**Background**

A maker of mobile-robot components wants to add a sprung, steerable drive wheel module to its catalogue. Its customers are small firms that build autonomous mobile robots for warehouses and workshops. They want to bolt one unit under the vehicle and get drive, steering and suspension together. The servo drive and safety circuit stay in the vehicle.

**Goals**

- Carry 500 kg on the mounting face, on a 150 mm wheel.
- Traction rated 750 W and steering 200 W, both from 48 V.
- Reach at least 1 m/s, and accelerate a 500 kg share of the vehicle at 0.5 m/s² on a level floor.
- Steer at least 100° to each side. Turn through 90° in 1.5 s or less, standing still and fully loaded.
- At full load, follow floor unevenness of 4 mm up and 4 mm down without losing contact.
- Be adjustable for vehicles that put 400 to 500 kg on the module, at the same ride height.
- Brake by itself when power is lost, and hold the full load on a 5% ramp.
- Let a worn tyre be changed without opening the gearing.

**Constraints**

- 400 modules a year.
- Floor to mounting face: 230 mm at most, unloaded.
- Everything that turns with the steering stays within 180 mm of the steering axis.
- Mass: 30 kg at most.
- The vehicle's deck is flat, with eight holes for M8 screws on a 168 mm circle and a 90 mm opening in the middle. The screws go in from above, and all leads leave upward through the opening.
- Indoor use on dusty concrete, two shifts a day, with no routine stripping for grease.

---

**What the brief loads and leaves free**

500 kg is 4,905 N at the tread. Acceleration takes 500 × 0.5 = 250 N, and rolling at 1.8% about 90 N. That is 340 N × 0.075 m = 26 Nm at the wheel. Turning on the spot scrubs the 50 mm tread: 0.8 × 4,905 N × 12.5 mm mean lever = 49 Nm. A 150 mm wheel under a 230 mm deck leaves 80 mm above it.

**1. Lay the traction motor along the axle.** Standing over the wheel, its 103 mm body doesn't fit into 80 mm. Lying down, it ends 150 mm from the steering axis, and its corner sweeps √(150² + 31²) = 153 mm.

**2. Put the reducer inside the wheel.** Between motor and wheel, 24 mm of gears and two bearing walls of 10 mm would push the motor's end to 194 mm, past the 180 allowed. In the hub they widen the wheel by only 3.5 mm a side. The brake goes on the same line on the far side, where there is room.

**3. Steer on a ring with an open middle.** A central kingpin would block the leads. The outer ring bolts to the deck and carries the gear teeth. The inner ring, with a 94 mm bore, carries everything that steers.
- One row of 44 balls of 6 mm on a 140 mm circle takes thrust and tilt. Peak wheel thrust is 114 Nm / 0.075 m = 1.52 kN, acting 0.2 m below the balls: 304 Nm. From these the worst ball sees (4,905/44 + 4 × 304/(0.14 × 44)) / sin 45° = 440 N. The same 1.52 kN as a radial load adds about 4 × 1,520/(44 × cos 45°) = 200 N. At rest the row bears about 55 kN of thrust, or 1.8 kN a ball.
- The inner ring's top stands 1 mm below the deck, so only the fixed ring touches it.

**4. Let the wheel swing, not slide.** A rigid wheel loses the floor in a 4 mm hollow. Guide pillars would need height over the wheel. Instead, two side arms pivot 109 mm ahead of the axle, at its height, and two struts hold their tails 209 mm behind the pivot.
- The struts carry 4,905 × 109/209 = 2,560 N, or 1.28 kN each. The pivot takes the other 2.35 kN.
- Each spring has 6 mm wire, 36 mm outside diameter, 5.5 active coils and 89 N/mm. Fitted 4.85 mm short of its free length, it starts at 430 N. Rated load takes 9.5 of the 19.85 mm stroke.
- At the wheel this gives 5.0 mm down and 5.4 mm up. A buffer ends the bump travel at 430 + 19.85 × 89 = 2.2 kN per strut, 1.7 times rated load.
- A notched nut on a fine thread sets the preload. Lowering it 4 mm suits 2 × 4 × 89 × 209/109 = 1,365 N less load, or 139 kg.

**5. Reach round the wheel with one bracket.** It is a ductile iron hook 59 mm wide and, at the front, 32 mm thick, bolted under the steering plate. Its arch clears the drooped tyre by 15 mm, which leaves room for 10.4 mm of travel. The wheel load presses it up against the plate, so its screws don't carry the payload. The pivot pin is 18 mm, in two PTFE-lined bushes: 2,350 / (2 × 18 × 22) = 3 MPa at rated load, run dry.

**6. Get 21:1 in a 24 mm gap.** The sun has 10 teeth. Three stepped planets have 42 and 13, and the internal gear on the wheel has 65: 42/10 × 65/13 = 21.
- The motor's 2.4 Nm gives 50 Nm before losses; I rate it at 40. A 46 A limit gives 6.1 Nm at the motor and 114 Nm at the wheel.
- The sun has no bearing. Its hexagon ends lie loose in their sockets, so it centres itself among the planets and they share the load.
- Two 80 × 100 × 10 bearings flank the gears and carry the wheel, 2.45 kN each. Their outer rings turn under load, so the hub's seats are N7.

**7. Hang the steering drive upright.** A right-angle stage would add a gear pair and save no height that is needed. Motor, its brake and the 50:1 gearhead hang 144 mm below the plate, beside the wheel. At full bump their lower end is still 24 mm above the floor.
- The gearhead gives 28 Nm. Through 22 and 100 teeth that is 28 × 4.55 × 0.97, or about 120 Nm, against 49 Nm of scrub. A 9 A limit keeps the peak near 43 Nm, below the gearhead's 45, and 190 Nm at the ring.
- Speed is 3,000 / 50 / 4.55 = 13.2 rpm, or 79°/s.

**8. Know the angle and stop before the leads do.** An absolute encoder runs on the ring through its own pinion, so it needs no homing. A cam under the ring presses a limit switch at 120° each way and meets a solid block at 128°. The block takes 190 Nm / 0.1 m = 1.9 kN on two dowels.

**9. Take eight leads through a turning joint.** Slip rings aren't needed for 240° of travel. The steering brake's two cores share the steering motor's power lead. The leads cross a 15 mm deep channel in the bracket, and a grommet grips them before a window in the plate. Above it they run unbroken in a loose loop 0.7 m long, which twists with the steering; the model draws it short. Three leads come off the swing arm and rise freely to the plate; they must be laid with slack there for its travel.

**10. Make the tyre a separate ring.** The TPU tread is moulded on a steel rim with three grooves and a knurl. Eight M4 screws hold the rim on the hub. With the brake arm off it slides away, and the gearing stays shut.

**Making 400 a year**

- *Bracket:* sand cast, then milled and bored. Its enclosing block would weigh 20 kg, most of it chips.
- *Steel rings, gears and shafts:* turned and hobbed or broached, then hardened and ground. Too few for forging or sintering tools. Bearing rings, steering pinion and internal gear are 42CrMo4, the hub's small gears 16MnCr5.
- *Carrier, cap, hub and rim:* turned C45. Each carrier half has its planet seats bored in one set-up, to a position of 0.02 mm, so that each planet's two bearings line up.
- *Steering plate, arms and cam:* cut from S355 plate, then machined where they locate something.
- *Bought:* motors, gearhead, brake, encoder, switches, bearings, bushes, seals, balls and fasteners.

**Assembly and service**

1. Press the bushes into the bracket and fit the upper studs. Lay the leads in the grommet, because the plate shuts it, then screw on the plate. Add ties, stop block, switches and encoder.
2. Feed balls and spacers into the slewing ring through its plug hole, pin the plug, add the cam, and screw the ring to the plate. Then fit the encoder's pinion.
3. Build the hub from the motor side: coupling, sun, wheel hub, timed planets, second bearing, cap. Fill it once with grease.
4. Fit tyre, motor arm and traction motor.
5. Pin the motor arm to the bracket. Slide on the brake arm, which the pin aligns before its screws are tightened, then fit the brake.
6. Hang the struts and preload them equally.
7. Fit the steering drive only now. It stands in the way of the pivot pin, so in service it must come off before the pin.
8. Connect the leads; set the steering zero, the current limits and the acceleration limit.

**Check against the brief**

- 500 kg: not fully shown. The worst ball sees 0.64 of its 1.8 kN, but the arms' lugs, the studs and the bracket must still be worked out at the buffer's 2.2 kN per strut with peak thrust. Tread heating and flat spots, and spring fatigue, are to be tested. Unevenness of 4 mm each way swings the springs between about 270 and 900 MPa, more than 6 mm wire bears endlessly, so they must be redesigned or their life worked out for the buyer's floors before release.
- 150 mm wheel: met.
- 750 W and 200 W at 48 V: missed until a supplier confirms them. I have drawn 62 and 45 mm frames to save room. Catalogue motors of these sizes often give about half the power, and a 45 mm gearhead less than 28 Nm. The supplier must confirm the ratings before ordering; the torque and speed verdicts below depend on it. If he can't, the usual 80 and 60 mm frames must go in, and whether they fit beside the wheel and within the 180 mm has to be worked out. The model that follows doesn't have these larger frames; the ratings must be settled before it is released.
- 1 m/s: met, 3,000/21 = 143 rpm, 1.12 m/s.
- 0.5 m/s²: met, 26 Nm needed, 40 rated.
- 100° each way: met, 120° to the switches.
- 90° in 1.5 s: met, 1.14 s plus run-up. The 0.36 s left for that takes 3.8 rad/s² × about 1 kg m² = 4 Nm, and 120 − 49 = 71 are spare.
- 4 mm unevenness: met up to 0.5 m/s², with 5.0 down and 5.4 up, less 0.4 for the drive's thrust. Missed at peak torque: 114 Nm / 0.209 m = 545 N moves the struts 545 / (2 × 89) = 3.1 mm and the wheel 1.6, which leaves 3.4 down or 3.8 up. The vehicle's drive must therefore be set to speed up and slow down at no more than 1 m/s²: (500 + 90) N × 0.075 m = 44 Nm moves the wheel only 0.6 mm and leaves 4.4 or more each way. The 46 A limit stays, because starting against an edge needs the pull. For such starts the miss is still open, as it is when the wheel brake's 84 Nm stops a reversing vehicle and leaves 3.8 down. The struts need 1.2 mm more droop stroke and 0.4 mm more bump stroke. The struts have no damper, so bounce at speed is to be tested.
- 400 to 500 kg at one height: met, down to 361 kg.
- Brake on a 5% ramp: met. 4 Nm × 21 / 0.075 m = 1,120 N, against 245 N. Without a brake of its own the steering could drift unpowered, and a vehicle that loses power on the move could veer into someone. The steering motor therefore has a spring-applied brake too: 0.7 Nm × 50 × 4.55 = 159 Nm at the ring. Full grip on the tread's very edge turns it with only 0.8 × 4,905 N × 25 mm = 98 Nm.
- Tyre change: met, after removing the brake, the strut beside it and the brake arm, and pushing the angle encoder's lead aside.
- 230 mm height: met, 210 unloaded and 205 at rated load.
- 180 mm radius: met, 163 at the plate's corners.
- 30 kg: 26 estimated, to be weighed.
- Deck pattern and opening: met, with eight M8 threads on 168 mm in the fixed ring, and leads that rise within 33 mm of the axis, where the opening allows 45.
- Two shifts without stripping: the hub is sealed and filled for life, and the slewing ring has a grease fitting. Life is to be tested. Against dust the raceway has seals, but the steering teeth run open: they need a cover, which isn't in the model yet.

Two more points need settling: the side arms clear the floor by only 9.5 mm, so the buyer must say what sills and ramp edges the vehicle crosses, and the bracket's channel floor thins to 2.9 mm at its front edge, too thin to cast in sand, so it must be cast thicker there and milled on both faces.

design.py (build123d, millimetres) builds the pieces and their assembly, and ends with product, the parts list, where each made piece names the folder of its shop programs. Its other words: bodies: what moves as one, the first standing still; joins: how the copies of a body hold; joints: a tree, each at 0 in the pose drawn; holds_by: the pair that keeps a setting, or hand, or load; stops: copies that meet at the end of a range; loops: pins that close a linkage; couples: gears, screws, belts and cables; followers: pushed along until they touch; springs: their two ends; cables: drawn only; order: each copy with the way it comes from, and how far; show: about six seconds of the product at work; stands: false if it is held, hung or bolted down; mounted: what a wall, door or bench holds; planet: wheels on a carrier; part_of: the larger machine; carries: the load of its use; yearly: how many are made in a year; spec: the ratings, loads, sizes and flows of such a product; drives: what moves each axis; tools: tool points with their payload; unit: two parts of one bought reducer or screw; tolerances: datums, sizes and fits that matter, by piece. Part 1 of 3:

FILE: design.py
"""Sprung steerable drive wheel module for mobile robots: 150 mm wheel, 500 kg, 750 W traction, 200 W steering."""
from math import acos, atan2, cos, degrees, hypot, pi, radians, sin, sqrt, tan

from build123d import *


# ---------------------------------------------------------------- standards
PITCH = {2.5: 0.45, 3: 0.5, 4: 0.7, 5: 0.8, 6: 1, 8: 1.25, 10: 1.5}
TAP_DRILL = {2.5: 2.05, 3: 2.5, 4: 3.3, 5: 4.2, 6: 5, 8: 6.8, 10: 8.5}
CLEAR = {2.5: 2.9, 3: 3.4, 4: 4.5, 5: 5.5, 6: 6.6}  # ISO 273
CAP_HEAD = {2.5: 4.5, 3: 5.5, 4: 7, 5: 8.5, 6: 10}  # ISO 4762; the head is d high
COUNTERBORE = {3: 6, 4: 8, 5: 9.5, 6: 11}
SUNK_HEAD = 2.24  # ISO 10642, times d
BUTTON_HEAD = (7.6, 2.2)  # ISO 7380 M4; so low a head leaves 5 of a 7.5 plate under it
HEX_KEY = {2.5: 2, 3: 2.5, 4: 3, 5: 4, 6: 5}
HEAD_SINK = 0.3  # a counterbored head lies so far under the face
BUTTON_SINK = BUTTON_HEAD[1] + HEAD_SINK
RUN_OUT = 2.5  # pitches drilled beyond a blind thread
REAM_ROOM, DOWEL_SEAT = 0.6, 7  # drilled beyond a blind reamed hole; depth of a dowel's hole
SLOT_FLOAT = 1  # a dowel that only clocks a piece stands in a radial slot, which is so much longer than wide
LEAD = 0.5  # lead-in chamfer
EDGE = 0.3  # broken edge
SOCKET_LEAD = 0.8  # countersink that starts a hexagon broach
SLIP, RUN, TIGHT = 0.02, 0.04, 0.01  # fits, on the diameter; TIGHT is a bearing's k5 or N7
GRIP = 0.02  # the hole that holds a dowel or a drawn cup is reamed so much under size
EASE = 0.03  # the holes that slip over a close pair of dowels are reamed so much over size
PRESSURE_ANGLE = 20

# ---------------------------------------------------------------- main sizes
WHEEL_D, TREAD_W, TREAD_EDGE_R = 150, 50, 6
AXLE_Z = WHEEL_D / 2
TOP_Z = 210  # chassis face
PIVOT_Y = -109
STEER_RANGE = 125

# ---------------------------------------------------------------- steering plate
PLATE_T, PLATE_Z = 7.5, 181
PLATE_TOP = PLATE_Z + PLATE_T
PLATE_R, PLATE_CORNER = 123, (126, -108, 28)
NOTCH_X, NOTCH_Y, NOTCH_R, LOBE_Y, LOBE_R = 25, -111, 11, -173, 24
POCKET_Y, POCKET_ANGLE, POCKET_R, POCKET_DEPTH = -93, 30, 8, 3
POCKET_Z = PLATE_TOP - POCKET_DEPTH
WINDOW_W, WINDOW_L, WINDOW_Y, WINDOW_R = 30, 29, 30, 3.5
SADDLE_HOLES = [(sx * 108, sy * 26) for sx in (1, -1) for sy in (1, -1)]


def polar(r, angle):
    return (r * cos(radians(angle)), r * sin(radians(angle)))


def circle_of(d, angles, centre=(0, 0)):
    return [(centre[0] + x, centre[1] + y) for x, y in (polar(d / 2, a) for a in angles)]


def spaced(count, start=0):
    return [start + k * 360 / count for k in range(count)]


def four(x, y):
    return [(x, y), (-x, y), (-x, -y), (x, -y)]


def pinwheel(x, y):
    return [(x, y), (-y, x), (-x, -y), (y, -x)]


def tip_d(gear):
    return gear["module"] * (gear["teeth"] + 2 + 2 * gear["shift"])


# ---------------------------------------------------------------- slewing bearing
# Turned pieces are given as (diameter, height[, chamfer]) from the bottom up: the outside, then the bore.
RING_TEETH = dict(module=2, teeth=100, shift=0.75, backlash=0.05)
RING_H, RING_LAND_D, RING_TEETH_Z = 16.5, 190, (1.5, 13)
RING_Z = TOP_Z - RING_H
CHASSIS_HOLES = circle_of(168, spaced(8))  # M8
RACE_D, RACE_GAP, RACE_Z, RACE_R, RACE_PLAY = 140, 1, TOP_Z - 9.7, 3.175, 0.015  # gothic arch
BALL_D, BALLS, SPACER_D = 6, 44, 5.2  # they bear 55 kN of thrust at rest
RING = (
    [(RING_LAND_D, 0, LEAD), (RING_LAND_D, RING_TEETH_Z[0]), (tip_d(RING_TEETH), RING_TEETH_Z[0], LEAD),
     (tip_d(RING_TEETH), RING_TEETH_Z[1], 1.2), (RING_LAND_D, RING_TEETH_Z[1]), (RING_LAND_D, RING_H, LEAD)],
    [(RACE_D + RACE_GAP, 0, LEAD), (RACE_D + RACE_GAP, RING_H, LEAD)])
INNER_H, INNER_BORE, INNER_TOP_D, INNER_STEP, INNER_RELIEF = 20.5, 94, 133, 1.5, (100, 3.5)
INNER_RING = (
    [(RACE_D - RACE_GAP, 0, LEAD), (RACE_D - RACE_GAP, INNER_H - INNER_STEP, EDGE), (INNER_TOP_D, INNER_H - INNER_STEP), (INNER_TOP_D, INNER_H, LEAD)],
    [(INNER_RELIEF[0], 0, LEAD), INNER_RELIEF, (INNER_BORE, INNER_RELIEF[1], LEAD), (INNER_BORE, INNER_H, LEAD)])
INNER_PCD, INNER_SCREW_SINK = 112, 7.5
INNER_SCREWS = circle_of(INNER_PCD, spaced(8))
INNER_DOWELS = circle_of(INNER_PCD, spaced(2, 22.5))  # the first in a hole of the ring, the second in a slot
BALL_H = RACE_Z - PLATE_TOP
SLEW_SEAL_W, SLEW_SEAL_ROOT_D, SLEW_SEAL_H = 1.5, 136, (BALL_H - 6.1, BALL_H + 4.7)
PLUG_D, PLUG_ANGLE, PLUG_PIN_DEPTH = 8, -67.5, 17.5
NIPPLE_R, NIPPLE_ANGLE, NIPPLE_ROOM_D = 61, 157.5, 16  # under the ring, in a hole of the plate that takes the grease gun
NIPPLE_AT, NIPPLE_THREAD, NIPPLE_DRILLED, GREASE_WAY_D = polar(NIPPLE_R, NIPPLE_ANGLE), 7, 14, 2.5
PLUG_L = (RACE_D - RACE_GAP - INNER_BORE) / 2 - 0.1
LOADING_PLUG = ([(PLUG_D - SLIP, 0, LEAD), (PLUG_D - SLIP, PLUG_L)], [])
STRIKER_T, STRIKER_R, STRIKER_HALF, STRIKER_RAMP = 3.42, (76, 104, 106.5), 44, 4  # 10 gauge; radii: inside, at the ends, cam
STRIKER_SCREWS, STRIKER_THREAD = circle_of(176, (58, 78, 102, 122)), 8

# ---------------------------------------------------------------- steering drive and sensors
PINION_TEETH = dict(module=2, teeth=22, shift=0.75, backlash=0.05)
PINION_CENTRES, STEER_ANGLE, ENCODER_ANGLE = 125, -39.5, -139.5
STEER_AT, ENCODER_AT = polar(PINION_CENTRES, STEER_ANGLE), polar(PINION_CENTRES, ENCODER_ANGLE)
GEARHEAD_RATIO, GEARHEAD_D, GEARHEAD_L, GEARHEAD_FLANGE_T, GEARHEAD_SEAM = 50, 45, 54.5, 9, 12
GEARHEAD_PILOT, GEARHEAD_PCD, GEARHEAD_SHAFT_D, GEARHEAD_COLLAR = (26, 3), 36, 14, (18, 3.5)
GEARHEAD_SCREWS = circle_of(GEARHEAD_PCD, spaced(4, 45 + STEER_ANGLE), STEER_AT)
GEARHEAD_SCREW_SINK = 3.3  # it leaves over one diameter of grip; the heads lie under the pinion
PINION_Z, PINION_H, PINION_HUB = PLATE_Z + GEARHEAD_COLLAR[1], 19.5, (25, 9.5)
PINION_KEY = (5, 16, 3)  # DIN 6885: width, length, depth in the shaft; square-ended, it bears 125 MPa at 28 Nm
STEERING_PINION = (
    [(PINION_HUB[0], 0, LEAD), PINION_HUB, (tip_d(PINION_TEETH), PINION_HUB[1], LEAD), (tip_d(PINION_TEETH), PINION_H, 1.2)],
    [(GEARHEAD_SHAFT_D, 0, LEAD), (GEARHEAD_SHAFT_D, PINION_H, LEAD)])
DISC_D, DISC_T, DISC_SPIGOT = 29.5, 2, 1.5
GEARHEAD_END = GEARHEAD_COLLAR[1] + PINION_H - DISC_SPIGOT - 0.5
PINION_KEY_Z = GEARHEAD_END - PINION_KEY[1]
PINION_DISC = (
    [(GEARHEAD_SHAFT_D - 0.1, -DISC_SPIGOT, EDGE), (GEARHEAD_SHAFT_D - 0.1, 0), (DISC_D, 0, EDGE), (DISC_D, DISC_T, LEAD)],
    [(CLEAR[4], -DISC_SPIGOT), (CLEAR[4], DISC_T - (4 * SUNK_HEAD - CLEAR[4]) / 2), (4 * SUNK_HEAD, DISC_T)])
STEER_MOTOR_W, STEER_MOTOR_FLANGE_T, STEER_MOTOR_BODY_L, STEER_MOTOR_L = 45, 5, 76, 89.5  # 32 of it houses the spring-applied brake, between rotor and encoder
STEER_MOTOR_PILOT, STEER_MOTOR_PCD, STEER_MOTOR_SHAFT = (30, 2.5), 52, (9, 20)
STEER_MOTOR_KEY, STEER_MOTOR_KEY_Z = (3, 12, 1.8), 12
STEER_MOTOR_Z = PLATE_Z - GEARHEAD_L
STEER_MOTOR_SCREWS = circle_of(STEER_MOTOR_PCD, spaced(4, 45))
STEER_CAP_SCREWS, STEER_TIE_SCREWS, STEER_PRY_SLOTS = pinwheel(19, 11.5), pinwheel(19.5, -12), pinwheel(STEER_MOTOR_W / 2, -11)
STEER_PLUG_DROP = (29.5, 83)
MOUNT_D, MOUNT_H, MOUNT_PILOT, MOUNT_ROOM_D, MOUNT_WALL = 60, 28, (38, 2), 40, 2
ENCODER_D, ENCODER_L, ENCODER_PILOT, ENCODER_SHAFT_D = 38, 24, (20, 3), 8
ENCODER_SCREWS = circle_of(29, spaced(3, 90))
MOUNT_SCREWS, MOUNT_THREAD = circle_of(50, spaced(4)), 10.5
ENCODER_MOUNT = (
    [(MOUNT_D, -MOUNT_H, LEAD), (MOUNT_D, 0, EDGE), (MOUNT_PILOT[0] - RUN, 0), (MOUNT_PILOT[0] - RUN, MOUNT_PILOT[1], LEAD)],
    [(MOUNT_ROOM_D, -MOUNT_H, LEAD), (MOUNT_ROOM_D, -MOUNT_WALL), (ENCODER_PILOT[0], -MOUNT_WALL, LEAD), (ENCODER_PILOT[0], MOUNT_PILOT[1], EDGE)])
ENCODER_Z = PLATE_Z - MOUNT_WALL
IDLER_Z, IDLER_H, IDLER_HUB, IDLER_SCREW_H = PLATE_Z + 4, 17.5, (20, 11), 7
IDLER_INSERT = (3, 4, 4)  # brass, heat-set; it carries the set screw: thread, outside, length
ENCODER_PINION = (
    [(IDLER_HUB[0], 0, LEAD), IDLER_HUB, (tip_d(PINION_TEETH), IDLER_HUB[1], EDGE), (tip_d(PINION_TEETH), IDLER_H, EDGE)],
    [(ENCODER_SHAFT_D, 0, LEAD), (ENCODER_SHAFT_D, IDLER_H, EDGE)])
SWITCH_W, SWITCH_L, SWITCH_T, SWITCH_R, SWITCH_ANGLES = 23.5, 36.5, 12, 122, (-70, -110)
SWITCH_HOLES = [(6, 7.4), (6, -7.4)]
SWITCH_GLAND, SWITCH_NOSE = (8.5, 6, 31.5), (9.5, 7)  # diameter, length, place
ROLLER_D, ROLLER_REACH, PLUNGER_TRAVEL = 8, 17.5, 3
STOP_Y, STOP_H, STOP_HALF = -104.5, 8, 8  # its ends are radial, so many degrees from its middle
STOP_BACK, STOP_FRONT = (9, 1), (-4.5, 4)  # from its screws, and the corners' radius; the back lies under the ring
STOP_SCREWS, STOP_DOWELS, STOP_DOWEL_SEAT = [(9, 0), (-9, 0)], [(4, 5), (-4, 5)], 5

# ---------------------------------------------------------------- bracket; in side views x runs rearward from the axle and y upward
BRACKET_W, PAD_W, PAD_Y, PAD_BLEND_R = 59, 96, 68, (14, 22)
NOSE_R = 16
ARCH_R, BACK_R, ARCH_Z = -PIVOT_Y - NOSE_R, -PIVOT_Y + NOSE_R, -3  # both arcs are centred under the axle
BRACKET_TOP = PLATE_Z - AXLE_Z
TAIL_Y, TAIL_T, TAIL_R = 117, 31, 10
BRACKET_SCREWS, BRACKET_THREAD = four(22, 37) + four(41, 14), 10.5
BRACKET_DOWELS = [(20, -16), (-20, -16)]
CHANNEL_DEPTH, CHANNEL_Y = 15, (18.5, 50, 74)  # cable way
LEAD_TIES, HARNESS_TIES = SADDLE_HOLES[::2], [(54, 46), (-54, 46)]
LEAD_LOOP, MOTOR_LOOP, BRAKE_LOOP = (-22.6, -6.9, 6.8), (-27.6, -7.9, 14.9), (-18.1, -7.9, 12.9)  # far side, near side and depth of each bundle
CABLE_BEND = 3.1  # radius, times the diameter
HIGH, LOW = PLATE_Z - 4, PLATE_Z - CHANNEL_DEPTH + 4.2  # the two layers of leads; the grommet holds the upper over 1 clear of the plate's holes and window
RISE_Y = {HIGH: 28.5, LOW: 20.1}
LANES = {  # a lead's diameter, its x in the grommet, its y in the cross channel, and its layer
    "traction power": (8, 1, 69.5, LOW), "traction encoder": (5, 9.5, 61, LOW), "brake": (4, -8, 62, LOW), "steering power": (5.5, -0.2, 66.5, HIGH),
    "steering encoder": (5, 6.2, 61, HIGH), "angle encoder": (4.5, -6.4, 61, HIGH), "switch 1": (4, 11.8, 56, HIGH), "switch 2": (4, -11.8, 56, HIGH)}
GROMMET_T, GROMMET_FOOT = 5, (24, 2)
GROMMET_Y, GROMMET_SLOT = WINDOW_Y + (WINDOW_L + GROMMET_T) / 2, (GROMMET_T, GROMMET_FOOT[0] + GROMMET_T)
LEAD_END_Z = TOP_Z + 70  # the leads' plugs, in the vehicle
LEAD_PLUGS = {"Traction lead plug": (24, 24, 30), "Steering lead plug": (10, 14, 24), "Encoder lead plug": (14, 14, 24), "Two-pole plug": (6, 10, 24)}
TRACTION_END, STEERING_END, ENCODER_ENDS, TWO_POLE_ENDS = (0, -8), (0, 15), [(21, -8), (14, 15), (-14, 15)], [(-17, -8), (26, 15), (-26, 15)]
PIN_D, PIN_HEAD, PIN_TAIL = 18, (22, 4), 4
BUSH_D, BUSH_L, BUSH_FLANGE, PIVOT_PLAY = 20, 22, (26, 1), 0.3  # ISO 3547 flanged bushes, which run dry
BUSH_ROOM_D = BUSH_FLANGE[0] + 1

# ---------------------------------------------------------------- swing arms
ARM_IN, ARM_OUT, ARM_R, ARM_BLEND_R = 30, 47, 65.5, 10
ARM_T = ARM_OUT - ARM_IN
LUG_T, LUG_R, LUG_NECK, LUG_STEP_R = 13, 10, 8, 8
UPPER_EYE, LOWER_EYE = (94, 85), (100, -38)
BOSS_D, BOSS_H, BOSS_R = 68, 4, 3.175
PIVOT_PIN = (
    [(PIN_D - RUN, -ARM_OUT - PIN_TAIL, 1), (PIN_D - RUN, ARM_OUT), (PIN_HEAD[0], ARM_OUT, EDGE), (PIN_HEAD[0], ARM_OUT + PIN_HEAD[1], LEAD)], [])
PIN_GROOVE = (17, -ARM_OUT - 1.6, 1.3)  # DIN 471: diameter, from, width
PIN_FLAT, PIN_SCREW_Z = (8, 8), ARM_IN + ARM_T / 2  # under the set screw: its distance from the axis, and its width
BUSH_SINK = BUSH_FLANGE[1] - (ARM_IN - BRACKET_W / 2) + PIVOT_PLAY / 2

# ---------------------------------------------------------------- hub reducer, 42/10 x 65/13 = 21; heights run along the axle toward the motor
SUN_TEETH = dict(module=1, teeth=10, shift=0.45, backlash=0.06)
SUN_TIP_D = tip_d(SUN_TEETH) - 0.3  # topped, for a land of 0.44
COUNTER_TEETH = dict(module=1, teeth=42, shift=-0.45, backlash=0.06)
FINAL_TEETH = dict(module=1, teeth=13, shift=0.35, backlash=0.04)
ANNULUS_TEETH = dict(module=1, teeth=65, shift=0.35, backlash=-0.05)
STAGE_1, STAGE_2 = COUNTER_TEETH["teeth"] / SUN_TEETH["teeth"], ANNULUS_TEETH["teeth"] / FINAL_TEETH["teeth"]
PLANET_PCD = SUN_TEETH["teeth"] + COUNTER_TEETH["teeth"]
MESH_PLACES = SUN_TEETH["teeth"] * FINAL_TEETH["teeth"] + ANNULUS_TEETH["teeth"] * COUNTER_TEETH["teeth"]
PLANET_ANGLES = [round(k * MESH_PLACES / 3) * 360 / MESH_PLACES for k in range(3)]  # the thirds at which a stepped planet meshes with both gears
PLANETS, POSTS = circle_of(PLANET_PCD, PLANET_ANGLES), circle_of(53, spaced(3, 60))
GEAR_ROOM, GEAR_END, GEAR_STEP = 12, 10.9, -2.9
WHEEL_BEARING, WHEEL_SEAL = (80, 100, 10), (90, 105, 6)  # bore, outside, width
INPUT_BEARING, INPUT_SEAL, INPUT_BEARING_Z = (25, 37, 7), (25, 35, 5), 20
TAIL_BEARING, TAIL_SEAL, TAIL_COLLAR = (15, 24, 5), (12, 22, 6), (17.5, 2)
TAIL_BEARING_Z = [GEAR_ROOM + TAIL_COLLAR[1] + k * TAIL_BEARING[2] for k in range(2)]
TAIL_SEAT_END = TAIL_BEARING_Z[1] + TAIL_BEARING[2]
NEEDLE, THRUST_WASHER, WASHER_RECESS = (8, 12, 8), (8.1, 15, 1.5), (15.5, 0.5)
WASHER_FLOOR = GEAR_ROOM + WASHER_RECESS[1]
NEEDLE_SEAT = NEEDLE[2] + 0.5 + REAM_ROOM
NEEDLE_PLAY = 0.03  # a pressed-in HK0808 (ISO 3245) has an F8 circle under its needles, and runs on a journal of 8 h6
BEARING_END = GEAR_ROOM + WHEEL_BEARING[2]
SEAL_Z = BEARING_END + 0.5
HUB_D, HUB_END, HUB_SHOULDER_D = WHEEL_SEAL[0], 37, 84
HUB_GROOVE = (87.7, 32, 2)  # for an O-ring 87 x 1.5
HUB_SCREWS = circle_of(77, [a + side * 18 for a in spaced(4) for side in (1, -1)])
HUB_DOWEL = (37, 0)
HUB_THREAD, CAP_THREAD, POST_THREAD, FILL_THREAD = 8.7, 10, 13.5, 8
CAP_SCREWS = circle_of(50, spaced(6, 30))
FILL_AT = (-16, 0)  # the hub is filled here once, with grease for life
POST_D, POST_SPIGOT = 62, (8, 2)
REAMED_POSITION, MILLED_POSITION = 0.02, 0.03  # zones of the needle seats, and of the spigots and holes that line carrier and cap up; each piece has them cut in one set-up
PINION_ROOM_D, GEAR_ROOM_D = tip_d(FINAL_TEETH) + 5.2, tip_d(COUNTER_TEETH) + 1.2  # milled away round each planet
POST_STEP = GEAR_STEP + 1
HUB_SEAT_D = WHEEL_BEARING[0] - TIGHT  # h6: the inner rings stand still, and slide on
WHEEL_PLAY = 0.2  # the cap's shoulder stands so far off its bearing, so that the post screws don't clamp the pair
CAP_SHOULDER_Z = BEARING_END + WHEEL_PLAY
PLAY_BAND = 0.05  # plus or minus, on each face that sets this play
CARRIER_OUTSIDE, CAP_OUTSIDE = (
    [(HUB_SEAT_D, GEAR_ROOM, LEAD), (HUB_SEAT_D, shoulder), (HUB_SHOULDER_D, shoulder), (HUB_SHOULDER_D, SEAL_Z),
     (HUB_D - SLIP, SEAL_Z, 1), (HUB_D - SLIP, HUB_END, LEAD)] for shoulder in (BEARING_END, CAP_SHOULDER_Z))
CARRIER = (
    [(POST_D, -GEAR_ROOM - POST_SPIGOT[1]), (POST_D, GEAR_ROOM), *CARRIER_OUTSIDE],
    [(INPUT_BEARING[1] + 1, -GEAR_ROOM - POST_SPIGOT[1]), (INPUT_BEARING[1] + 1, GEAR_ROOM + 1), (INPUT_BEARING[1] - TIGHT, GEAR_ROOM + 2),
     (INPUT_BEARING[1] - TIGHT, INPUT_BEARING_Z + INPUT_BEARING[2]), (33, INPUT_BEARING_Z + INPUT_BEARING[2], EDGE), (33, HUB_END - INPUT_SEAL[2], EDGE),
     (INPUT_SEAL[1], HUB_END - INPUT_SEAL[2]), (INPUT_SEAL[1], HUB_END, LEAD)])
CARRIER_CAP = (
    CAP_OUTSIDE,
    [(TAIL_BEARING[1] - TIGHT, GEAR_ROOM, LEAD), (TAIL_BEARING[1] - TIGHT, TAIL_SEAT_END), (19, TAIL_SEAT_END, EDGE),
     (19, HUB_END - TAIL_SEAL[2], EDGE), (TAIL_SEAL[1], HUB_END - TAIL_SEAL[2]), (TAIL_SEAL[1], HUB_END, LEAD)])
POST_SCREW_SEAT = 27
WHEEL_END, WHEEL_ROOM_D, WEB_Z, WEB_D = SEAL_Z + WHEEL_SEAL[2], 96.5, 4, 75
WHEEL_SEAT_D, WHEEL_SEAT_BAND = WHEEL_BEARING[1] - 3 * TIGHT, [-0.015, 0.02]  # 100 N7: the outer rings turn under the load, and must not creep
RIM_D, CROWN_D, CROWN_W, RIM_BORE, RIM_STEP_D, RIM_STEP_Z = 126, 135, 42, 109, 124, 8
RIM_GROOVES = [(CROWN_D - 1, z - 1.5, 3) for z in (-12, 0, 12)]  # they hold the tread sideways
RIM_SCREWS, RIM_THREAD = circle_of(117, spaced(8, 22.5)), 8.5
RIM = (
    [(RIM_D, -TREAD_W / 2), (RIM_D, -CROWN_W / 2), (CROWN_D, -CROWN_W / 2, 1.5), (CROWN_D, CROWN_W / 2, 1.5)],
    [(RIM_BORE, -TREAD_W / 2, LEAD), (RIM_BORE, RIM_STEP_Z, LEAD), (RIM_STEP_D + 0.1, RIM_STEP_Z), (RIM_STEP_D + 0.1, CROWN_W / 2, EDGE)])
WHEEL_HUB = (
    [(RIM_BORE - RUN, -WHEEL_END, LEAD), (RIM_BORE - RUN, RIM_STEP_Z), (RIM_STEP_D, RIM_STEP_Z, LEAD), (RIM_STEP_D, WHEEL_END, LEAD)],
    [(WHEEL_SEAL[1], -WHEEL_END, LEAD), (WHEEL_SEAL[1], -SEAL_Z), (WHEEL_SEAT_D, -SEAL_Z, LEAD), (WHEEL_SEAT_D, -GEAR_ROOM),
     (WHEEL_ROOM_D, -GEAR_ROOM, LEAD), (WHEEL_ROOM_D, WEB_Z), (WEB_D, WEB_Z, LEAD), (WEB_D, GEAR_ROOM - 0.5, EDGE), (WHEEL_ROOM_D, GEAR_ROOM - 0.5),
     (WHEEL_ROOM_D, GEAR_ROOM), (WHEEL_SEAT_D, GEAR_ROOM), (WHEEL_SEAT_D, SEAL_Z, LEAD), (WHEEL_SEAL[1], SEAL_Z), (WHEEL_SEAL[1], WHEEL_END, LEAD)])
ANNULUS_Z, ANNULUS_TIP_D, ANNULUS_ROOT_D = (-2, 10.5), 64, 68.2
ANNULUS_SCREWS, ANNULUS_DOWELS = circle_of(86, spaced(6)), circle_of(86, spaced(2, 30))
ANNULUS = (
    [(WHEEL_ROOM_D - RUN, ANNULUS_Z[0], EDGE), (WHEEL_ROOM_D - RUN, WEB_Z, LEAD), (WEB_D - 0.4, WEB_Z), (WEB_D - 0.4, ANNULUS_Z[1], LEAD)],
    [(ANNULUS_TIP_D, ANNULUS_Z[0]), (ANNULUS_TIP_D, ANNULUS_Z[1])])
JOURNAL_D, JOURNAL_END, GEAR_SEAT_D, COUNTER_KEY = NEEDLE[0], 20.5, 10, (3, 6, 1.8)
GEAR_PRESS_D = GEAR_SEAT_D + 0.03  # the press fit carries the planet's torque, and the key times it
TIMING_HOLE = (3, 14)  # diameter, and radius from the axis
COUNTER_KEY_Z = GEAR_STEP - 0.9 - COUNTER_KEY[1] / 2
COUNTERSHAFT = (
    [(JOURNAL_D, -JOURNAL_END, LEAD), (JOURNAL_D, -GEAR_END + 0.2), (GEAR_PRESS_D, -GEAR_END + 0.2, EDGE), (GEAR_PRESS_D, GEAR_STEP),
     (tip_d(FINAL_TEETH), GEAR_STEP, EDGE), (tip_d(FINAL_TEETH), GEAR_END, EDGE), (JOURNAL_D, GEAR_END), (JOURNAL_D, JOURNAL_END, LEAD)], [])
COUNTER_GEAR = (
    [(tip_d(COUNTER_TEETH), -GEAR_END, EDGE), (tip_d(COUNTER_TEETH), GEAR_STEP, EDGE)],
    [(GEAR_SEAT_D, -GEAR_END, EDGE), (GEAR_SEAT_D, GEAR_STEP, LEAD)])

# ---------------------------------------------------------------- traction motor and brake
MOTOR_W, MOTOR_FLANGE_T, MOTOR_BODY_L, MOTOR_L = 62, 7, 97, 103
MOTOR_PILOT, MOTOR_PCD, MOTOR_SHAFT, MOTOR_KEY = (50, 3), 70, (14, 30), (5, 16, 3)  # the usual servo flange of the 60 frame; most catalogue motors of 750 W are a frame larger
MOTOR_KEY_Z = -13
MOTOR_SCREWS = circle_of(MOTOR_PCD, spaced(4, 45))
MOTOR_CAP_SCREWS = four(28, 16.5)
MOTOR_PLUG, MOTOR_SIDE_HOLES = (28, 9, 22), (-15, -20)
BRAKE_D, BRAKE_PLATE_T, BRAKE_COVER_L, BRAKE_L, BRAKE_RING, BRAKE_ANGLE = 65, 2, 11, 24, (40, 19, 5), 113
BRAKE_PCD, BRAKE_THREAD, BRAKE_SHAFT_HOLE = 56, 8.5, 16
BRAKE_SCREWS = circle_of(BRAKE_PCD, spaced(3, 180 - BRAKE_ANGLE))  # seen from the brake's side
BRAKE_Z = ARM_OUT + BOSS_H
BRAKE_HUB, BRAKE_SEAT_D, BRAKE_KEY = (16, 1, 15), 10, (3, 12, 1.8)  # diameter, from, to
BRAKE_KEY_Z = BRAKE_Z + (BRAKE_HUB[1] + BRAKE_HUB[2]) / 2
BRAKE_GROOVE = (9.6, BRAKE_Z + BRAKE_HUB[2], 1.1)  # DIN 471
BRAKE_SHAFT = (
    [(TAIL_COLLAR[0], GEAR_ROOM, EDGE), (TAIL_COLLAR[0], TAIL_BEARING_Z[0], EDGE), (TAIL_BEARING[0] + TIGHT, TAIL_BEARING_Z[0]), (TAIL_BEARING[0] + TIGHT, TAIL_SEAT_END + 1, LEAD),
     (TAIL_SEAL[0], TAIL_SEAT_END + 1), (TAIL_SEAL[0], BRAKE_Z + BRAKE_HUB[1], LEAD), (BRAKE_SEAT_D - SLIP, BRAKE_Z + BRAKE_HUB[1]), (BRAKE_SEAT_D - SLIP, BRAKE_GROOVE[1] + 3, LEAD)], [])

# The sun has no bearing. Its hexagon ends lie loose in the coupling and the brake shaft, so that it centres itself among the planets and they share the load
SUN_HEX, SUN_HEX_L, SUN_NECK_D, SUN_NOSE, SUN_FLOAT = 7, 7.5, 8, (6, 2.2), 0.3
SUN_SOCKET = (SUN_HEX + 0.2, 7.5, 9.5)  # across flats, depth, depth of its pilot hole
COUPLING_BOSS, COUPLING_COLLAR, COUPLING_FLOOR, COUPLING_END = (15, 4), (27.5, 12.5), 16, 43  # diameters with their lower ends
KEYWAY_END = COUPLING_FLOOR + 6
SUN_COUPLING = (
    [(*COUPLING_BOSS, LEAD), (COUPLING_BOSS[0], COUPLING_COLLAR[1]), (*COUPLING_COLLAR, 1), (COUPLING_COLLAR[0], INPUT_BEARING_Z, EDGE),
     (INPUT_BEARING[0] + TIGHT, INPUT_BEARING_Z), (INPUT_BEARING[0] + TIGHT, COUPLING_END, 1)],
    [(0, COUPLING_FLOOR), (MOTOR_SHAFT[0], COUPLING_FLOOR), (MOTOR_SHAFT[0], COUPLING_END, LEAD)])
SUN_ENDS = (SUN_FLOAT - GEAR_ROOM - SUN_SOCKET[2], COUPLING_BOSS[1] + SUN_SOCKET[2] - SUN_FLOAT)
SUN_HEX_ENDS, SUN_FACES = (SUN_ENDS[0] + SUN_NOSE[1], SUN_ENDS[1] - SUN_NOSE[1]), (-GEAR_END - SUN_FLOAT, GEAR_STEP + SUN_FLOAT)
SUN_SHAFT = (
    [(SUN_NOSE[0], SUN_ENDS[0], LEAD), (SUN_NOSE[0], SUN_HEX_ENDS[0]), (SUN_NECK_D, SUN_HEX_ENDS[0], LEAD), (SUN_NECK_D, SUN_FACES[0]), (SUN_TIP_D, SUN_FACES[0], EDGE),
     (SUN_TIP_D, SUN_FACES[1], EDGE), (SUN_NECK_D, SUN_FACES[1]), (SUN_NECK_D, SUN_HEX_ENDS[1], LEAD), (SUN_NOSE[0], SUN_HEX_ENDS[1]), (SUN_NOSE[0], SUN_ENDS[1], LEAD)], [])

# ---------------------------------------------------------------- struts; heights run from the lower eye to the upper
STRUT_X = 54
STRUT_L = hypot(UPPER_EYE[0] - LOWER_EYE[0], UPPER_EYE[1] - LOWER_EYE[1])
STRUT_LEAN = degrees(atan2(LOWER_EYE[0] - UPPER_EYE[0], UPPER_EYE[1] - LOWER_EYE[1]))
EYE_T, EYE_W, EYE_D, EYE_BUSH = 11, 15, 18, (8, 10, 10)  # the preload nut passes over the eye
FINE = 1.5  # pitch of the strut's threads
SHANK_END = 12
BODY_THREAD, BODY_TOP_D, BODY_L, BODY_BORE, BODY_FLOOR = (20, SHANK_END + 1, 42), 18, 58, 12.5, 17
GLAND_THREAD, GLAND_PILOT, GLAND_HEAD, GLAND_FLATS = (14, 8), (BODY_BORE - RUN, 11), (17.5, 3), 15
ROD_D, PISTON, ROD_THREAD_L, HEAD_THREAD_L = 10, (BODY_BORE - 0.1, 5), 12, 14
SEAT_D, SEAT_T, SEAT_DROP, SEAT_PILOT, SEAT_BOSS = 34, 3, 21, (23, 2), (19, 10)
NUT_Z, NUT_T, NUT_NOTCH = 21, 7, (7, 2.5)  # as set for 500 kg; a lighter vehicle takes it up to 4 lower. The spring's force keeps it from turning
SPRING_D, SPRING_WIRE, SPRING_COILS, SPRING_FREE = 36, 6, 5.5, 76
SPRING_Z = NUT_Z + NUT_T
SPRING_L = STRUT_L - SEAT_DROP - SEAT_T - SPRING_Z
BOSS_DROP = SEAT_DROP + SEAT_T + SEAT_BOSS[1]
PISTON_Z = BODY_L - GLAND_PILOT[1] - PISTON[1]
ROD_L = STRUT_L - BOSS_DROP - PISTON_Z
BUFFER_D, BUFFER_H = 18, 8.3
STRUT_STROKE = STRUT_L - BOSS_DROP - BUFFER_H - BODY_L - GLAND_HEAD[1]
STRUT_BODY = (
    [(EYE_D, 0), (EYE_D, BODY_THREAD[1]), (BODY_THREAD[0], BODY_THREAD[1] + 0.5), (BODY_THREAD[0], BODY_THREAD[2] - 1.25), (BODY_TOP_D, BODY_THREAD[2]), (BODY_TOP_D, BODY_L, EDGE)],
    [(0, BODY_FLOOR), (BODY_BORE, BODY_FLOOR), (BODY_BORE, BODY_L)])
STRUT_GLAND = (
    [(GLAND_PILOT[0], -GLAND_PILOT[1], 0.2), (GLAND_PILOT[0], -GLAND_THREAD[1]), (GLAND_THREAD[0], 0.8 - GLAND_THREAD[1]), (GLAND_THREAD[0], 0),
     (GLAND_HEAD[0], 0, EDGE), (*GLAND_HEAD, EDGE)],
    [(ROD_D, -GLAND_PILOT[1], EDGE), (ROD_D, GLAND_HEAD[1], EDGE)])
GLAND_RELIEF, GLAND_TAPPED = (12, -2.5, 2.5), GLAND_THREAD[1] + 2.5
STRUT_ROD = (
    [(PISTON[0], 0, LEAD), (*PISTON, EDGE), (ROD_D - RUN, PISTON[1]), (ROD_D - RUN, ROD_L, EDGE), (8, ROD_L), (8, ROD_L + ROD_THREAD_L, 0.8)], [])
ROD_RELIEF, ROD_SOCKET = (6.3, ROD_L, 2.5), (5, 4, 5.5)  # a hexagon key in the piston holds the rod while the head is tightened
STRUT_HEAD = (
    [(SEAT_BOSS[0], -BOSS_DROP, LEAD), (SEAT_BOSS[0], -SEAT_DROP - SEAT_T - SEAT_PILOT[1]), (SEAT_PILOT[0], -SEAT_DROP - SEAT_T - SEAT_PILOT[1], LEAD),
     (SEAT_PILOT[0], -SEAT_DROP - SEAT_T), (SEAT_D, -SEAT_DROP - SEAT_T, EDGE), (SEAT_D, -SEAT_DROP, LEAD), (EYE_D, -SEAT_DROP), (EYE_D, 0)], [])
PRELOAD_NUT = (
    [(SEAT_D, 0, LEAD), (SEAT_D, NUT_T, EDGE), (SEAT_PILOT[0], NUT_T), (SEAT_PILOT[0], NUT_T + SEAT_PILOT[1], EDGE)],
    [(BODY_THREAD[0], 0), (BODY_THREAD[0], NUT_T + SEAT_PILOT[1])])
BUFFER = ([(BUFFER_D - 3, 0), (BUFFER_D, 3), (BUFFER_D, BUFFER_H)], [(ROD_D - 0.3, 0), (ROD_D - 0.3, BUFFER_H)])
STUD_D, STUD_HEX, STUD_PLAY, STUD_TAIL, STUD_THREAD = 14, 12, 0.4, 10, LUG_T
STUD_SHANK = 15  # the upper stud stands so deep in a bored seat, which takes its bending
EYE_IN = STRUT_X - EYE_T / 2 - STUD_PLAY / 2
EYE_OUT = EYE_IN + EYE_T + STUD_PLAY
UPPER_STUD, LOWER_STUD = (STUD_SHANK, EYE_IN - BRACKET_W / 2, 8), (0, EYE_IN - ARM_IN - LUG_T, 4.5)  # lengths of shank, collar and hexagon


# ================================================================ helpers
def chamfered(points):
    """A closed half section as (radius, height), with its chamfers cut."""
    flat = [Vector(p[0] / 2, p[1]) for p in points]
    out = []
    for k, point in enumerate(points):
        near = (flat[k - 1], flat[(k + 1) % len(flat)])
        cut = [flat[k] + (n - flat[k]).normalized() * point[2] for n in near] if len(point) > 2 else [flat[k]]
        out += [(v.X, v.Y) for v in cut if not out or hypot(v.X - out[-1][0], v.Y - out[-1][1]) > 1e-6]
    return out


def closed(outside, bore):
    """Outside and bore of a turned piece as one outline; where there is no bore, it closes on the axis."""
    bottom = [(0, outside[0][1])] if not bore or bore[0][0] == 0 else []
    return chamfered([*outside, *(bore[::-1] or [(0, outside[-1][1])]), *bottom])


def half_section(outside, bore=()):
    return Face(Wire.make_polygon([(r, 0, z) for r, z in closed(outside, bore)]))


def band(inside_d, outside_d, z, width):
    """The half section of a plain ring."""
    return half_section([(outside_d, z), (outside_d, z + width)], [(inside_d, z), (inside_d, z + width)])


def groove(root_d, z, width):
    revolve(band(root_d, root_d + 5, z, width), Axis.Z, mode=Mode.SUBTRACT)


def flank(module, teeth, shift, backlash, radius):
    """Half the angle that an involute tooth spans at this radius."""
    alpha = radians(PRESSURE_ANGLE)
    roll = acos(min(1, module * teeth / 2 * cos(alpha) / radius))
    half = (pi / 2 + 2 * shift * tan(alpha) - backlash / module) / teeth
    return degrees(half + tan(alpha) - alpha - tan(roll) + roll)


def gear_face(gear, z, root_d=None, top_d=None):
    """The outline of a spur gear at height z, with a tooth on +x."""
    root = (root_d or tip_d(gear) - 4.5 * gear["module"]) / 2
    tip = (top_d or tip_d(gear) + 0.02) / 2
    foot = max(root, gear["module"] * gear["teeth"] / 2 * cos(radians(PRESSURE_ANGLE)))
    step, edges = 360 / gear["teeth"], []

    def at(radius, middle, side):
        return (*polar(radius, middle + side * flank(**gear, radius=radius)), z)

    for middle in spaced(gear["teeth"]):
        for side in (-1, 1):
            edges.append(Edge.make_three_point_arc(*(at(r, middle, side) for r in (foot, (foot + tip) / 2, tip))))
            if foot > root:
                edges.append(Edge.make_line(at(root, middle, side), at(foot, middle, side)))
        edges.append(Edge.make_three_point_arc(at(tip, middle, -1), (*polar(tip, middle), z), at(tip, middle, 1)))
        edges.append(Edge.make_line(at(root, middle, 1), at(root, middle + step, -1)))
    return Face(Wire.combine(edges)[0])


def cut_teeth(gear, z0, z1):
    gaps = Face(Wire.make_circle(tip_d(gear) / 2 + 1, Plane.XY.offset(z0))) - gear_face(gear, z0)
    extrude(gaps, z1 - z0, dir=(0, 0, 1), mode=Mode.SUBTRACT)


def meshed(gear, pinion, angle):
    """How a pinion that stands at this angle from an unturned gear is turned to mesh with it."""
    return (angle + 180 - (180 - gear["teeth"] * angle) / pinion["teeth"]) % (360 / pinion["teeth"])


def on_top(points, z):
    return Locations(*[Pos(x, y, z) for x, y in points])


def from_below(points, z):
    return Locations(*[Pos(x, y, z) * Rot(180, 0, 0) for x, y in points])


def radial(angle, r, z):
    """A place on a radius whose z points at the axis."""
    return Rot(0, 0, angle) * Pos(r, 0, z) * Rot(0, -90, 0)


def hole(d, depth):
    Cylinder(d / 2, depth, align=(Align.CENTER, Align.CENTER, Align.MAX), mode=Mode.SUBTRACT)


def seat(d, depth, lead=EDGE):
    """A bore with its lead-in."""
    hole(d, depth)
    Cone(d / 2, d / 2 + lead, lead, align=(Align.CENTER, Align.CENTER, Align.MAX), mode=Mode.SUBTRACT)


def slot_ends(at):
    """The centres of the two ends of a dowel's slot, which lies along the radius."""
    return [polar(hypot(*at) + side * SLOT_FLOAT / 2, degrees(atan2(at[1], at[0]))) for side in (-1, 1)]


def dowel_slots(points, width, z, depth):
    """Slots with their lead-in, from the face at z upward, or downward if the depth is negative."""
    for size, deep, taper in ((width, abs(depth), 0), (width + 2 * EDGE, EDGE, 45)):
        for at in points:
            with BuildSketch(Plane((*at, z), (*at, 0), (0, 0, depth))) as slot:
                SlotCenterToCenter(SLOT_FLOAT, size)
            extrude(slot.sketch, deep, taper=taper, mode=Mode.SUBTRACT)


def blind_thread(m, depth):
    hole(m, depth)
    hole(TAP_DRILL[m], depth + RUN_OUT * PITCH[m])


def counterbored(m, depth, head=None):
    hole(CLEAR[m], depth)
    hole(COUNTERBORE[m], head or m + HEAD_SINK)


def countersunk(m, depth):
    seat(CLEAR[m], depth, (m * SUNK_HEAD - CLEAR[m]) / 2)


def hexagon(across, z, length):
    """Cuts a shaft to a hexagon, from z on."""
    with BuildSketch(Plane.XY.offset(z)) as waste:
        Circle(across)
        RegularPolygon(across / 2, 6, major_radius=False, mode=Mode.SUBTRACT)
    extrude(waste.sketch, length, mode=Mode.SUBTRACT)


def broached_socket(across, depth, pilot, z):
    """A hexagon socket in the lower end face at z, with room for the chips beyond it."""
    with from_below([(0, 0)], z):
        seat(across, pilot, SOCKET_LEAD)
    hex_socket(across, z + depth, depth)


def keyway(bore_d, key, z0, z1):
    """A DIN 6885 keyway in a hub, toward +x."""
    with Locations((0, 0, z0)):
        Box(keyway_top(bore_d, key), key[0], z1 - z0, align=(Align.MIN, Align.CENTER, Align.MIN), mode=Mode.SUBTRACT)


def keyway_top(bore_d, key):
    return bore_d / 2 + key[0] - key[2] + 0.25


def keyseat(shaft_d, key, z):
    """Its round-ended seat in the shaft, about height z."""
    with BuildSketch(Plane.YZ.offset(shaft_d / 2 - key[2])) as slot:
        with Locations((0, z)):
            SlotOverall(key[1], key[0], rotation=90)
    extrude(slot.sketch, key[0], mode=Mode.SUBTRACT)


def rounded(points):
    """A face through (x, y[, corner radius])."""
    face = Face(Wire.make_polygon([p[:2] for p in points]))
    for x, y, *radius in points:
        if radius:
            face = face.fillet_2d(radius[0], [face.vertices().sort_by_distance((x, y, 0))[0]])
    return face if face.normal_at().Z > 0 else -face


def both_sides(half):
    return half + [(-p[0], *p[1:]) for p in half[::-1]]


def raceway(side, z):
    """Points of the gothic arch in the outer (1) or inner (-1) ring: its lower edge, flank, root, flank and upper edge, as (radius, height)."""
    off = (RACE_R - BALL_D / 2 - RACE_PLAY) / sqrt(2)
    reach = sqrt(RACE_R**2 - off**2) - off
    touch = (BALL_D / 2 + RACE_PLAY) / sqrt(2)
    return [(RACE_D / 2 + side * r, z + h) for r, h in ((0, -reach), (touch, -touch), (reach, 0), (touch, touch), (0, reach))]


def cut_raceway(side, z):
    points = raceway(side, z)
    with BuildSketch(Plane.XZ) as arch:
        with BuildLine():
            ThreePointArc(*points[:3])
            ThreePointArc(*points[2:])
            Line(points[-1], points[0])
        make_face()
    revolve(arch.sketch, Axis.Z, mode=Mode.SUBTRACT)


# ================================================================ slewing bearing
def make_ring_gear():
    with BuildPart() as part:
        revolve(half_section(*RING), Axis.Z)
        cut_raceway(1, RACE_Z - RING_Z)
        with on_top(CHASSIS_HOLES, RING_H):
            hole(8, RING_H)
        with from_below(STRIKER_SCREWS, 0):
            blind_thread(4, STRIKER_THREAD)
        cut_teeth(RING_TEETH, 0, RING_H)
    return part.part


def make_inner_ring():
    wall = (RACE_D - INNER_BORE) / 2
    with BuildPart() as part:
        revolve(half_section(*INNER_RING), Axis.Z)
        cut_raceway(-1, BALL_H)
        for z in SLEW_SEAL_H:
            groove(SLEW_SEAL_ROOT_D, z, SLEW_SEAL_W)
        with on_top(INNER_SCREWS, INNER_H):
            counterbored(6, INNER_H, INNER_SCREW_SINK)
        with from_below(INNER_DOWELS[:1], 0):
            seat(5, DOWEL_SEAT)
        dowel_slots(INNER_DOWELS[1:], 5 + SLIP, 0, DOWEL_SEAT)
        with Locations(radial(PLUG_ANGLE, INNER_BORE / 2 - 1, BALL_H)):
            hole(PLUG_D, wall + 1)
        with from_below(circle_of(INNER_PCD, [PLUG_ANGLE]), 0):
            seat(3, PLUG_PIN_DEPTH + REAM_ROOM)
        with from_below([NIPPLE_AT], 0):
            hole(6, NIPPLE_THREAD)
            hole(TAP_DRILL[6], NIPPLE_DRILLED)
        with Locations(radial(NIPPLE_ANGLE, NIPPLE_R, BALL_H)):
            hole(GREASE_WAY_D, RACE_D / 2 - NIPPLE_R)
    return part.part


def make_loading_plug():
    """Its end carries the raceway on, a little relieved."""
    with BuildPart() as part:
        revolve(half_section(*LOADING_PLUG), Axis.Z)
        with Locations(Pos(0, 0, -INNER_BORE / 2) * Rot(0, 90, 0)):
            Torus(RACE_D / 2, RACE_R, mode=Mode.SUBTRACT)
        with Locations((0, 0, (INNER_PCD - INNER_BORE) / 2)):
            Cylinder(1.5, PLUG_D + 1, rotation=(0, 90, 0), mode=Mode.SUBTRACT)
    return part.part


def make_ball():
    with BuildPart() as part:
        Sphere(BALL_D / 2)
    return part.part


def make_ball_spacer():
    gap = RACE_D / 2 * tan(pi / BALLS / 2) * 2
    with BuildPart() as part:
        Cylinder(SPACER_D / 2, SPACER_D)
        with Locations((0, 0, gap), (0, 0, -gap)):
            Sphere(BALL_D / 2 + 0.03, mode=Mode.SUBTRACT)
    return part.part


def make_slewing_seal():
    lip_d, land_d = RACE_D + RACE_GAP + 0.3, RACE_D - RACE_GAP
    with BuildPart() as part:
        revolve(half_section([(land_d, 0), (lip_d, 0.5), (lip_d, SLEW_SEAL_W - 0.5), (land_d, SLEW_SEAL_W)],
                             [(SLEW_SEAL_ROOT_D, 0), (SLEW_SEAL_ROOT_D, SLEW_SEAL_W)]), Axis.Z)
    return part.part


def make_grease_nipple():
    with BuildPart() as part:
        revolve(half_section([(6, -5.5, LEAD), (6, 0.5), (4.5, 0.5), (4.5, 6), (6.5, 7.5), (6.5, 8.5), (4, 10)], [(2, -5.5), (2, 10)]), Axis.Z)
        with BuildSketch(Plane.XY.offset(0.2)):
            RegularPolygon(3.5, 6, major_radius=False)
            Circle(1, mode=Mode.SUBTRACT)
        extrude(amount=3)
    return part.part


def striker_outline():
    inside, end, cam = STRIKER_R
    a, b, full = 90 - STRIKER_HALF, 90 + STRIKER_HALF, STRIKER_HALF - STRIKER_RAMP
    with BuildSketch() as sketch:
        with BuildLine():
            Polyline(polar(cam, 90 - full), polar(end, a), polar(inside, a))
            ThreePointArc(polar(inside, a), polar(inside, 90), polar(inside, b))
            Polyline(polar(inside, b), polar(end, b), polar(cam, 90 + full))
            ThreePointArc(polar(cam, 90 + full), polar(cam, 90), polar(cam, 90 - full))
        make_face()
    return sketch.face()


def make_striker():
    """Its ramps press the limit switches at 120 degrees; its square ends meet the stop block at 128."""
    with BuildPart() as part:
        extrude(striker_outline(), STRIKER_T, dir=(0, 0, 1))
        with from_below(STRIKER_SCREWS, 0):
            countersunk(4, STRIKER_T)
    return part.part


# ================================================================ steering plate and what it carries
def switch_screws():
    return [tuple((Rot(0, 0, a) * Pos(SWITCH_R + x, y)).position)[:2] for a in SWITCH_ANGLES for x, y in SWITCH_HOLES]


def shifted(points, by):
    return [(x + by[0], y + by[1]) for x, y in points]


def plate_outline():
    front = both_sides([(PLATE_R, 0), PLATE_CORNER, (NOTCH_X, LOBE_Y, LOBE_R), (NOTCH_X, NOTCH_Y, NOTCH_R)])
    with BuildSketch() as sketch:
        with Locations((0, 0)):
            Circle(PLATE_R)
        Rectangle(2 * PLATE_R, PLATE_R, align=(Align.CENTER, Align.MAX), mode=Mode.SUBTRACT)
        add(rounded(front))
    return sketch.face()


def switch_pocket():
    spread = tan(radians(POCKET_ANGLE))
    return rounded(both_sides([(-POCKET_Y * spread, POCKET_Y, POCKET_R), (-LOBE_Y * spread, LOBE_Y)]))


def window():
    return rounded([(x, y + WINDOW_Y, WINDOW_R) for x, y in four(WINDOW_W / 2, WINDOW_L / 2)])

def make_steering_plate():
    with BuildPart() as part:
        extrude(plate_outline(), PLATE_T)
        extrude(window(), PLATE_T, mode=Mode.SUBTRACT)
        extrude(Pos(0, 0, PLATE_T) * switch_pocket(), -POCKET_DEPTH, mode=Mode.SUBTRACT)
        with on_top([STEER_AT], PLATE_T):
            hole(GEARHEAD_PILOT[0], PLATE_T)
        with on_top([ENCODER_AT], PLATE_T):
            hole(MOUNT_PILOT[0], PLATE_T)
        with on_top([NIPPLE_AT], PLATE_T):
            hole(NIPPLE_ROOM_D, PLATE_T)
        with on_top(GEARHEAD_SCREWS, PLATE_T):
            counterbored(4, PLATE_T, GEARHEAD_SCREW_SINK)
        with on_top(shifted(MOUNT_SCREWS, ENCODER_AT), PLATE_T):
            counterbored(4, PLATE_T, BUTTON_SINK)
        with on_top(BRACKET_SCREWS, PLATE_T):
            countersunk(6, PLATE_T)
        with on_top(INNER_SCREWS, PLATE_T):
            hole(6, PLATE_T)
        with on_top(INNER_DOWELS, PLATE_T):
            seat(5 - GRIP, PLATE_T)
        with on_top(BRACKET_DOWELS, PLATE_T):
            seat(5 + EASE, PLATE_T)
        with on_top(SADDLE_HOLES + HARNESS_TIES, PLATE_T):
            hole(5, PLATE_T)
        with on_top(switch_screws(), PLATE_T):
            hole(CLEAR[3], PLATE_T)
        with on_top(shifted(STOP_SCREWS, (0, STOP_Y)), PLATE_T):
            hole(3, PLATE_T)
        with on_top(shifted(STOP_DOWELS, (0, STOP_Y)), PLATE_T - POCKET_DEPTH):
            seat(4 - GRIP, PLATE_T)
    return part.part


def stop_outline():
    return rounded(both_sides([(-(STOP_Y + y) * tan(radians(STOP_HALF)), y, radius) for y, radius in (STOP_BACK, STOP_FRONT)]))


def make_stop_block():
    """Its ends lie flat on the striker's, over 6.5 x 3.4 mm; two dowels take the 1.9 kN of a stalled drive."""
    with BuildPart() as part:
        extrude(stop_outline(), STOP_H)
        with on_top(STOP_SCREWS, STOP_H):
            counterbored(3, STOP_H)
        with from_below(STOP_DOWELS, 0):
            seat(4 + EASE, STOP_DOWEL_SEAT)
    return part.part


def make_steering_pinion():
    with BuildPart() as part:
        revolve(half_section(*STEERING_PINION), Axis.Z)
        keyway(GEARHEAD_SHAFT_D, PINION_KEY, 0, PINION_H)
        cut_teeth(PINION_TEETH, 0, PINION_H)
    return part.part


def make_pinion_disc():
    with BuildPart() as part:
        revolve(half_section(*PINION_DISC), Axis.Z)
    return part.part


def make_encoder_mount():
    with BuildPart() as part:
        revolve(half_section(*ENCODER_MOUNT), Axis.Z)
        with on_top(MOUNT_SCREWS, 0):
            blind_thread(4, MOUNT_THREAD)
        with on_top(ENCODER_SCREWS, MOUNT_PILOT[1]):
            countersunk(3, MOUNT_PILOT[1] + MOUNT_WALL)
    return part.part


def make_encoder_pinion():
    with BuildPart() as part:
        revolve(half_section(*ENCODER_PINION), Axis.Z)
        with Locations(Pos(IDLER_HUB[0] / 2, 0, IDLER_SCREW_H) * Rot(0, 90, 0)):
            seat(IDLER_INSERT[1], IDLER_HUB[0] / 2)
        cut_teeth(PINION_TEETH, 0, IDLER_H)
    return part.part


def make_gearhead():
    """Origin: the middle of its output face."""
    barrel = GEARHEAD_L - GEARHEAD_FLANGE_T
    with BuildPart() as part:
        revolve(half_section([(GEARHEAD_D, -barrel), (GEARHEAD_D, -GEARHEAD_SEAM - 0.5), (GEARHEAD_D - 1, -GEARHEAD_SEAM), (GEARHEAD_D, -GEARHEAD_SEAM + 0.5),
                              (GEARHEAD_D, 0, EDGE), (GEARHEAD_PILOT[0] - SLIP, 0), (GEARHEAD_PILOT[0] - SLIP, GEARHEAD_PILOT[1], LEAD)]), Axis.Z)
        with BuildSketch(Plane.XY.offset(-GEARHEAD_L)):
            RectangleRounded(STEER_MOTOR_W + 0.4, STEER_MOTOR_W + 0.4, 4)
        extrude(amount=GEARHEAD_FLANGE_T)
        revolve(half_section([(STEER_MOTOR_PILOT[0], -GEARHEAD_L), (STEER_MOTOR_PILOT[0], -GEARHEAD_L + 3), (20.06, -GEARHEAD_L + 3), (20.06, -34), (26.06, -34),
                              (26.06, -31), (34.06, -31), (34.06, -14), (GEARHEAD_COLLAR[0] + 0.06, -14), (GEARHEAD_COLLAR[0] + 0.06, GEARHEAD_PILOT[1])]), Axis.Z, mode=Mode.SUBTRACT)
        with on_top(circle_of(GEARHEAD_PCD, spaced(4, 45)), 0):
            hole(4, 9)
        with from_below(STEER_MOTOR_SCREWS, -GEARHEAD_L):
            hole(3, 8)
    return part.part


def make_gearhead_input():
    with BuildPart() as part:
        revolve(half_section([(20, -GEARHEAD_L + 4), (20, -33.95), (26, -33.95), (26, -31.1)], [(STEER_MOTOR_SHAFT[0], -GEARHEAD_L + 4, LEAD),
                             (STEER_MOTOR_SHAFT[0], -GEARHEAD_L + STEER_MOTOR_SHAFT[1] + 1), (0, -GEARHEAD_L + STEER_MOTOR_SHAFT[1] + 1), (0, -31.1)]), Axis.Z)
        keyway(STEER_MOTOR_SHAFT[0], STEER_MOTOR_KEY, -GEARHEAD_L, -GEARHEAD_L + STEER_MOTOR_SHAFT[1])
    return part.part


def make_gearhead_output():
    with BuildPart() as part:
        revolve(half_section([(34, -30.95), (34, -14.05), (GEARHEAD_COLLAR[0], -14.05), GEARHEAD_COLLAR,
                              (GEARHEAD_SHAFT_D - SLIP, GEARHEAD_COLLAR[1]), (GEARHEAD_SHAFT_D - SLIP, GEARHEAD_END, LEAD)]), Axis.Z)
        with Locations((GEARHEAD_SHAFT_D / 2 - PINION_KEY[2], 0, PINION_KEY_Z)):
            Box(PINION_KEY[0], *PINION_KEY[:2], align=(Align.MIN, Align.CENTER, Align.MIN), mode=Mode.SUBTRACT)
        with Locations((0, 0, GEARHEAD_END)):
            hole(4, 10)
    return part.part


def fluted(width, flute, corner):
    """A motor's square section, with a flute down each corner for its screws."""
    half = width / 2
    quarter = [(half, flute, 1), (flute, flute, corner), (flute, half, 1)]
    return rounded([(*polar(hypot(x, y), a + degrees(atan2(y, x))), r) for a in spaced(4) for x, y, r in quarter])


def rotor_room(shaft_d, drum_d, z0, z1, front):
    return half_section([(drum_d, z0), (drum_d, z1), (shaft_d, z1), (shaft_d, front)])
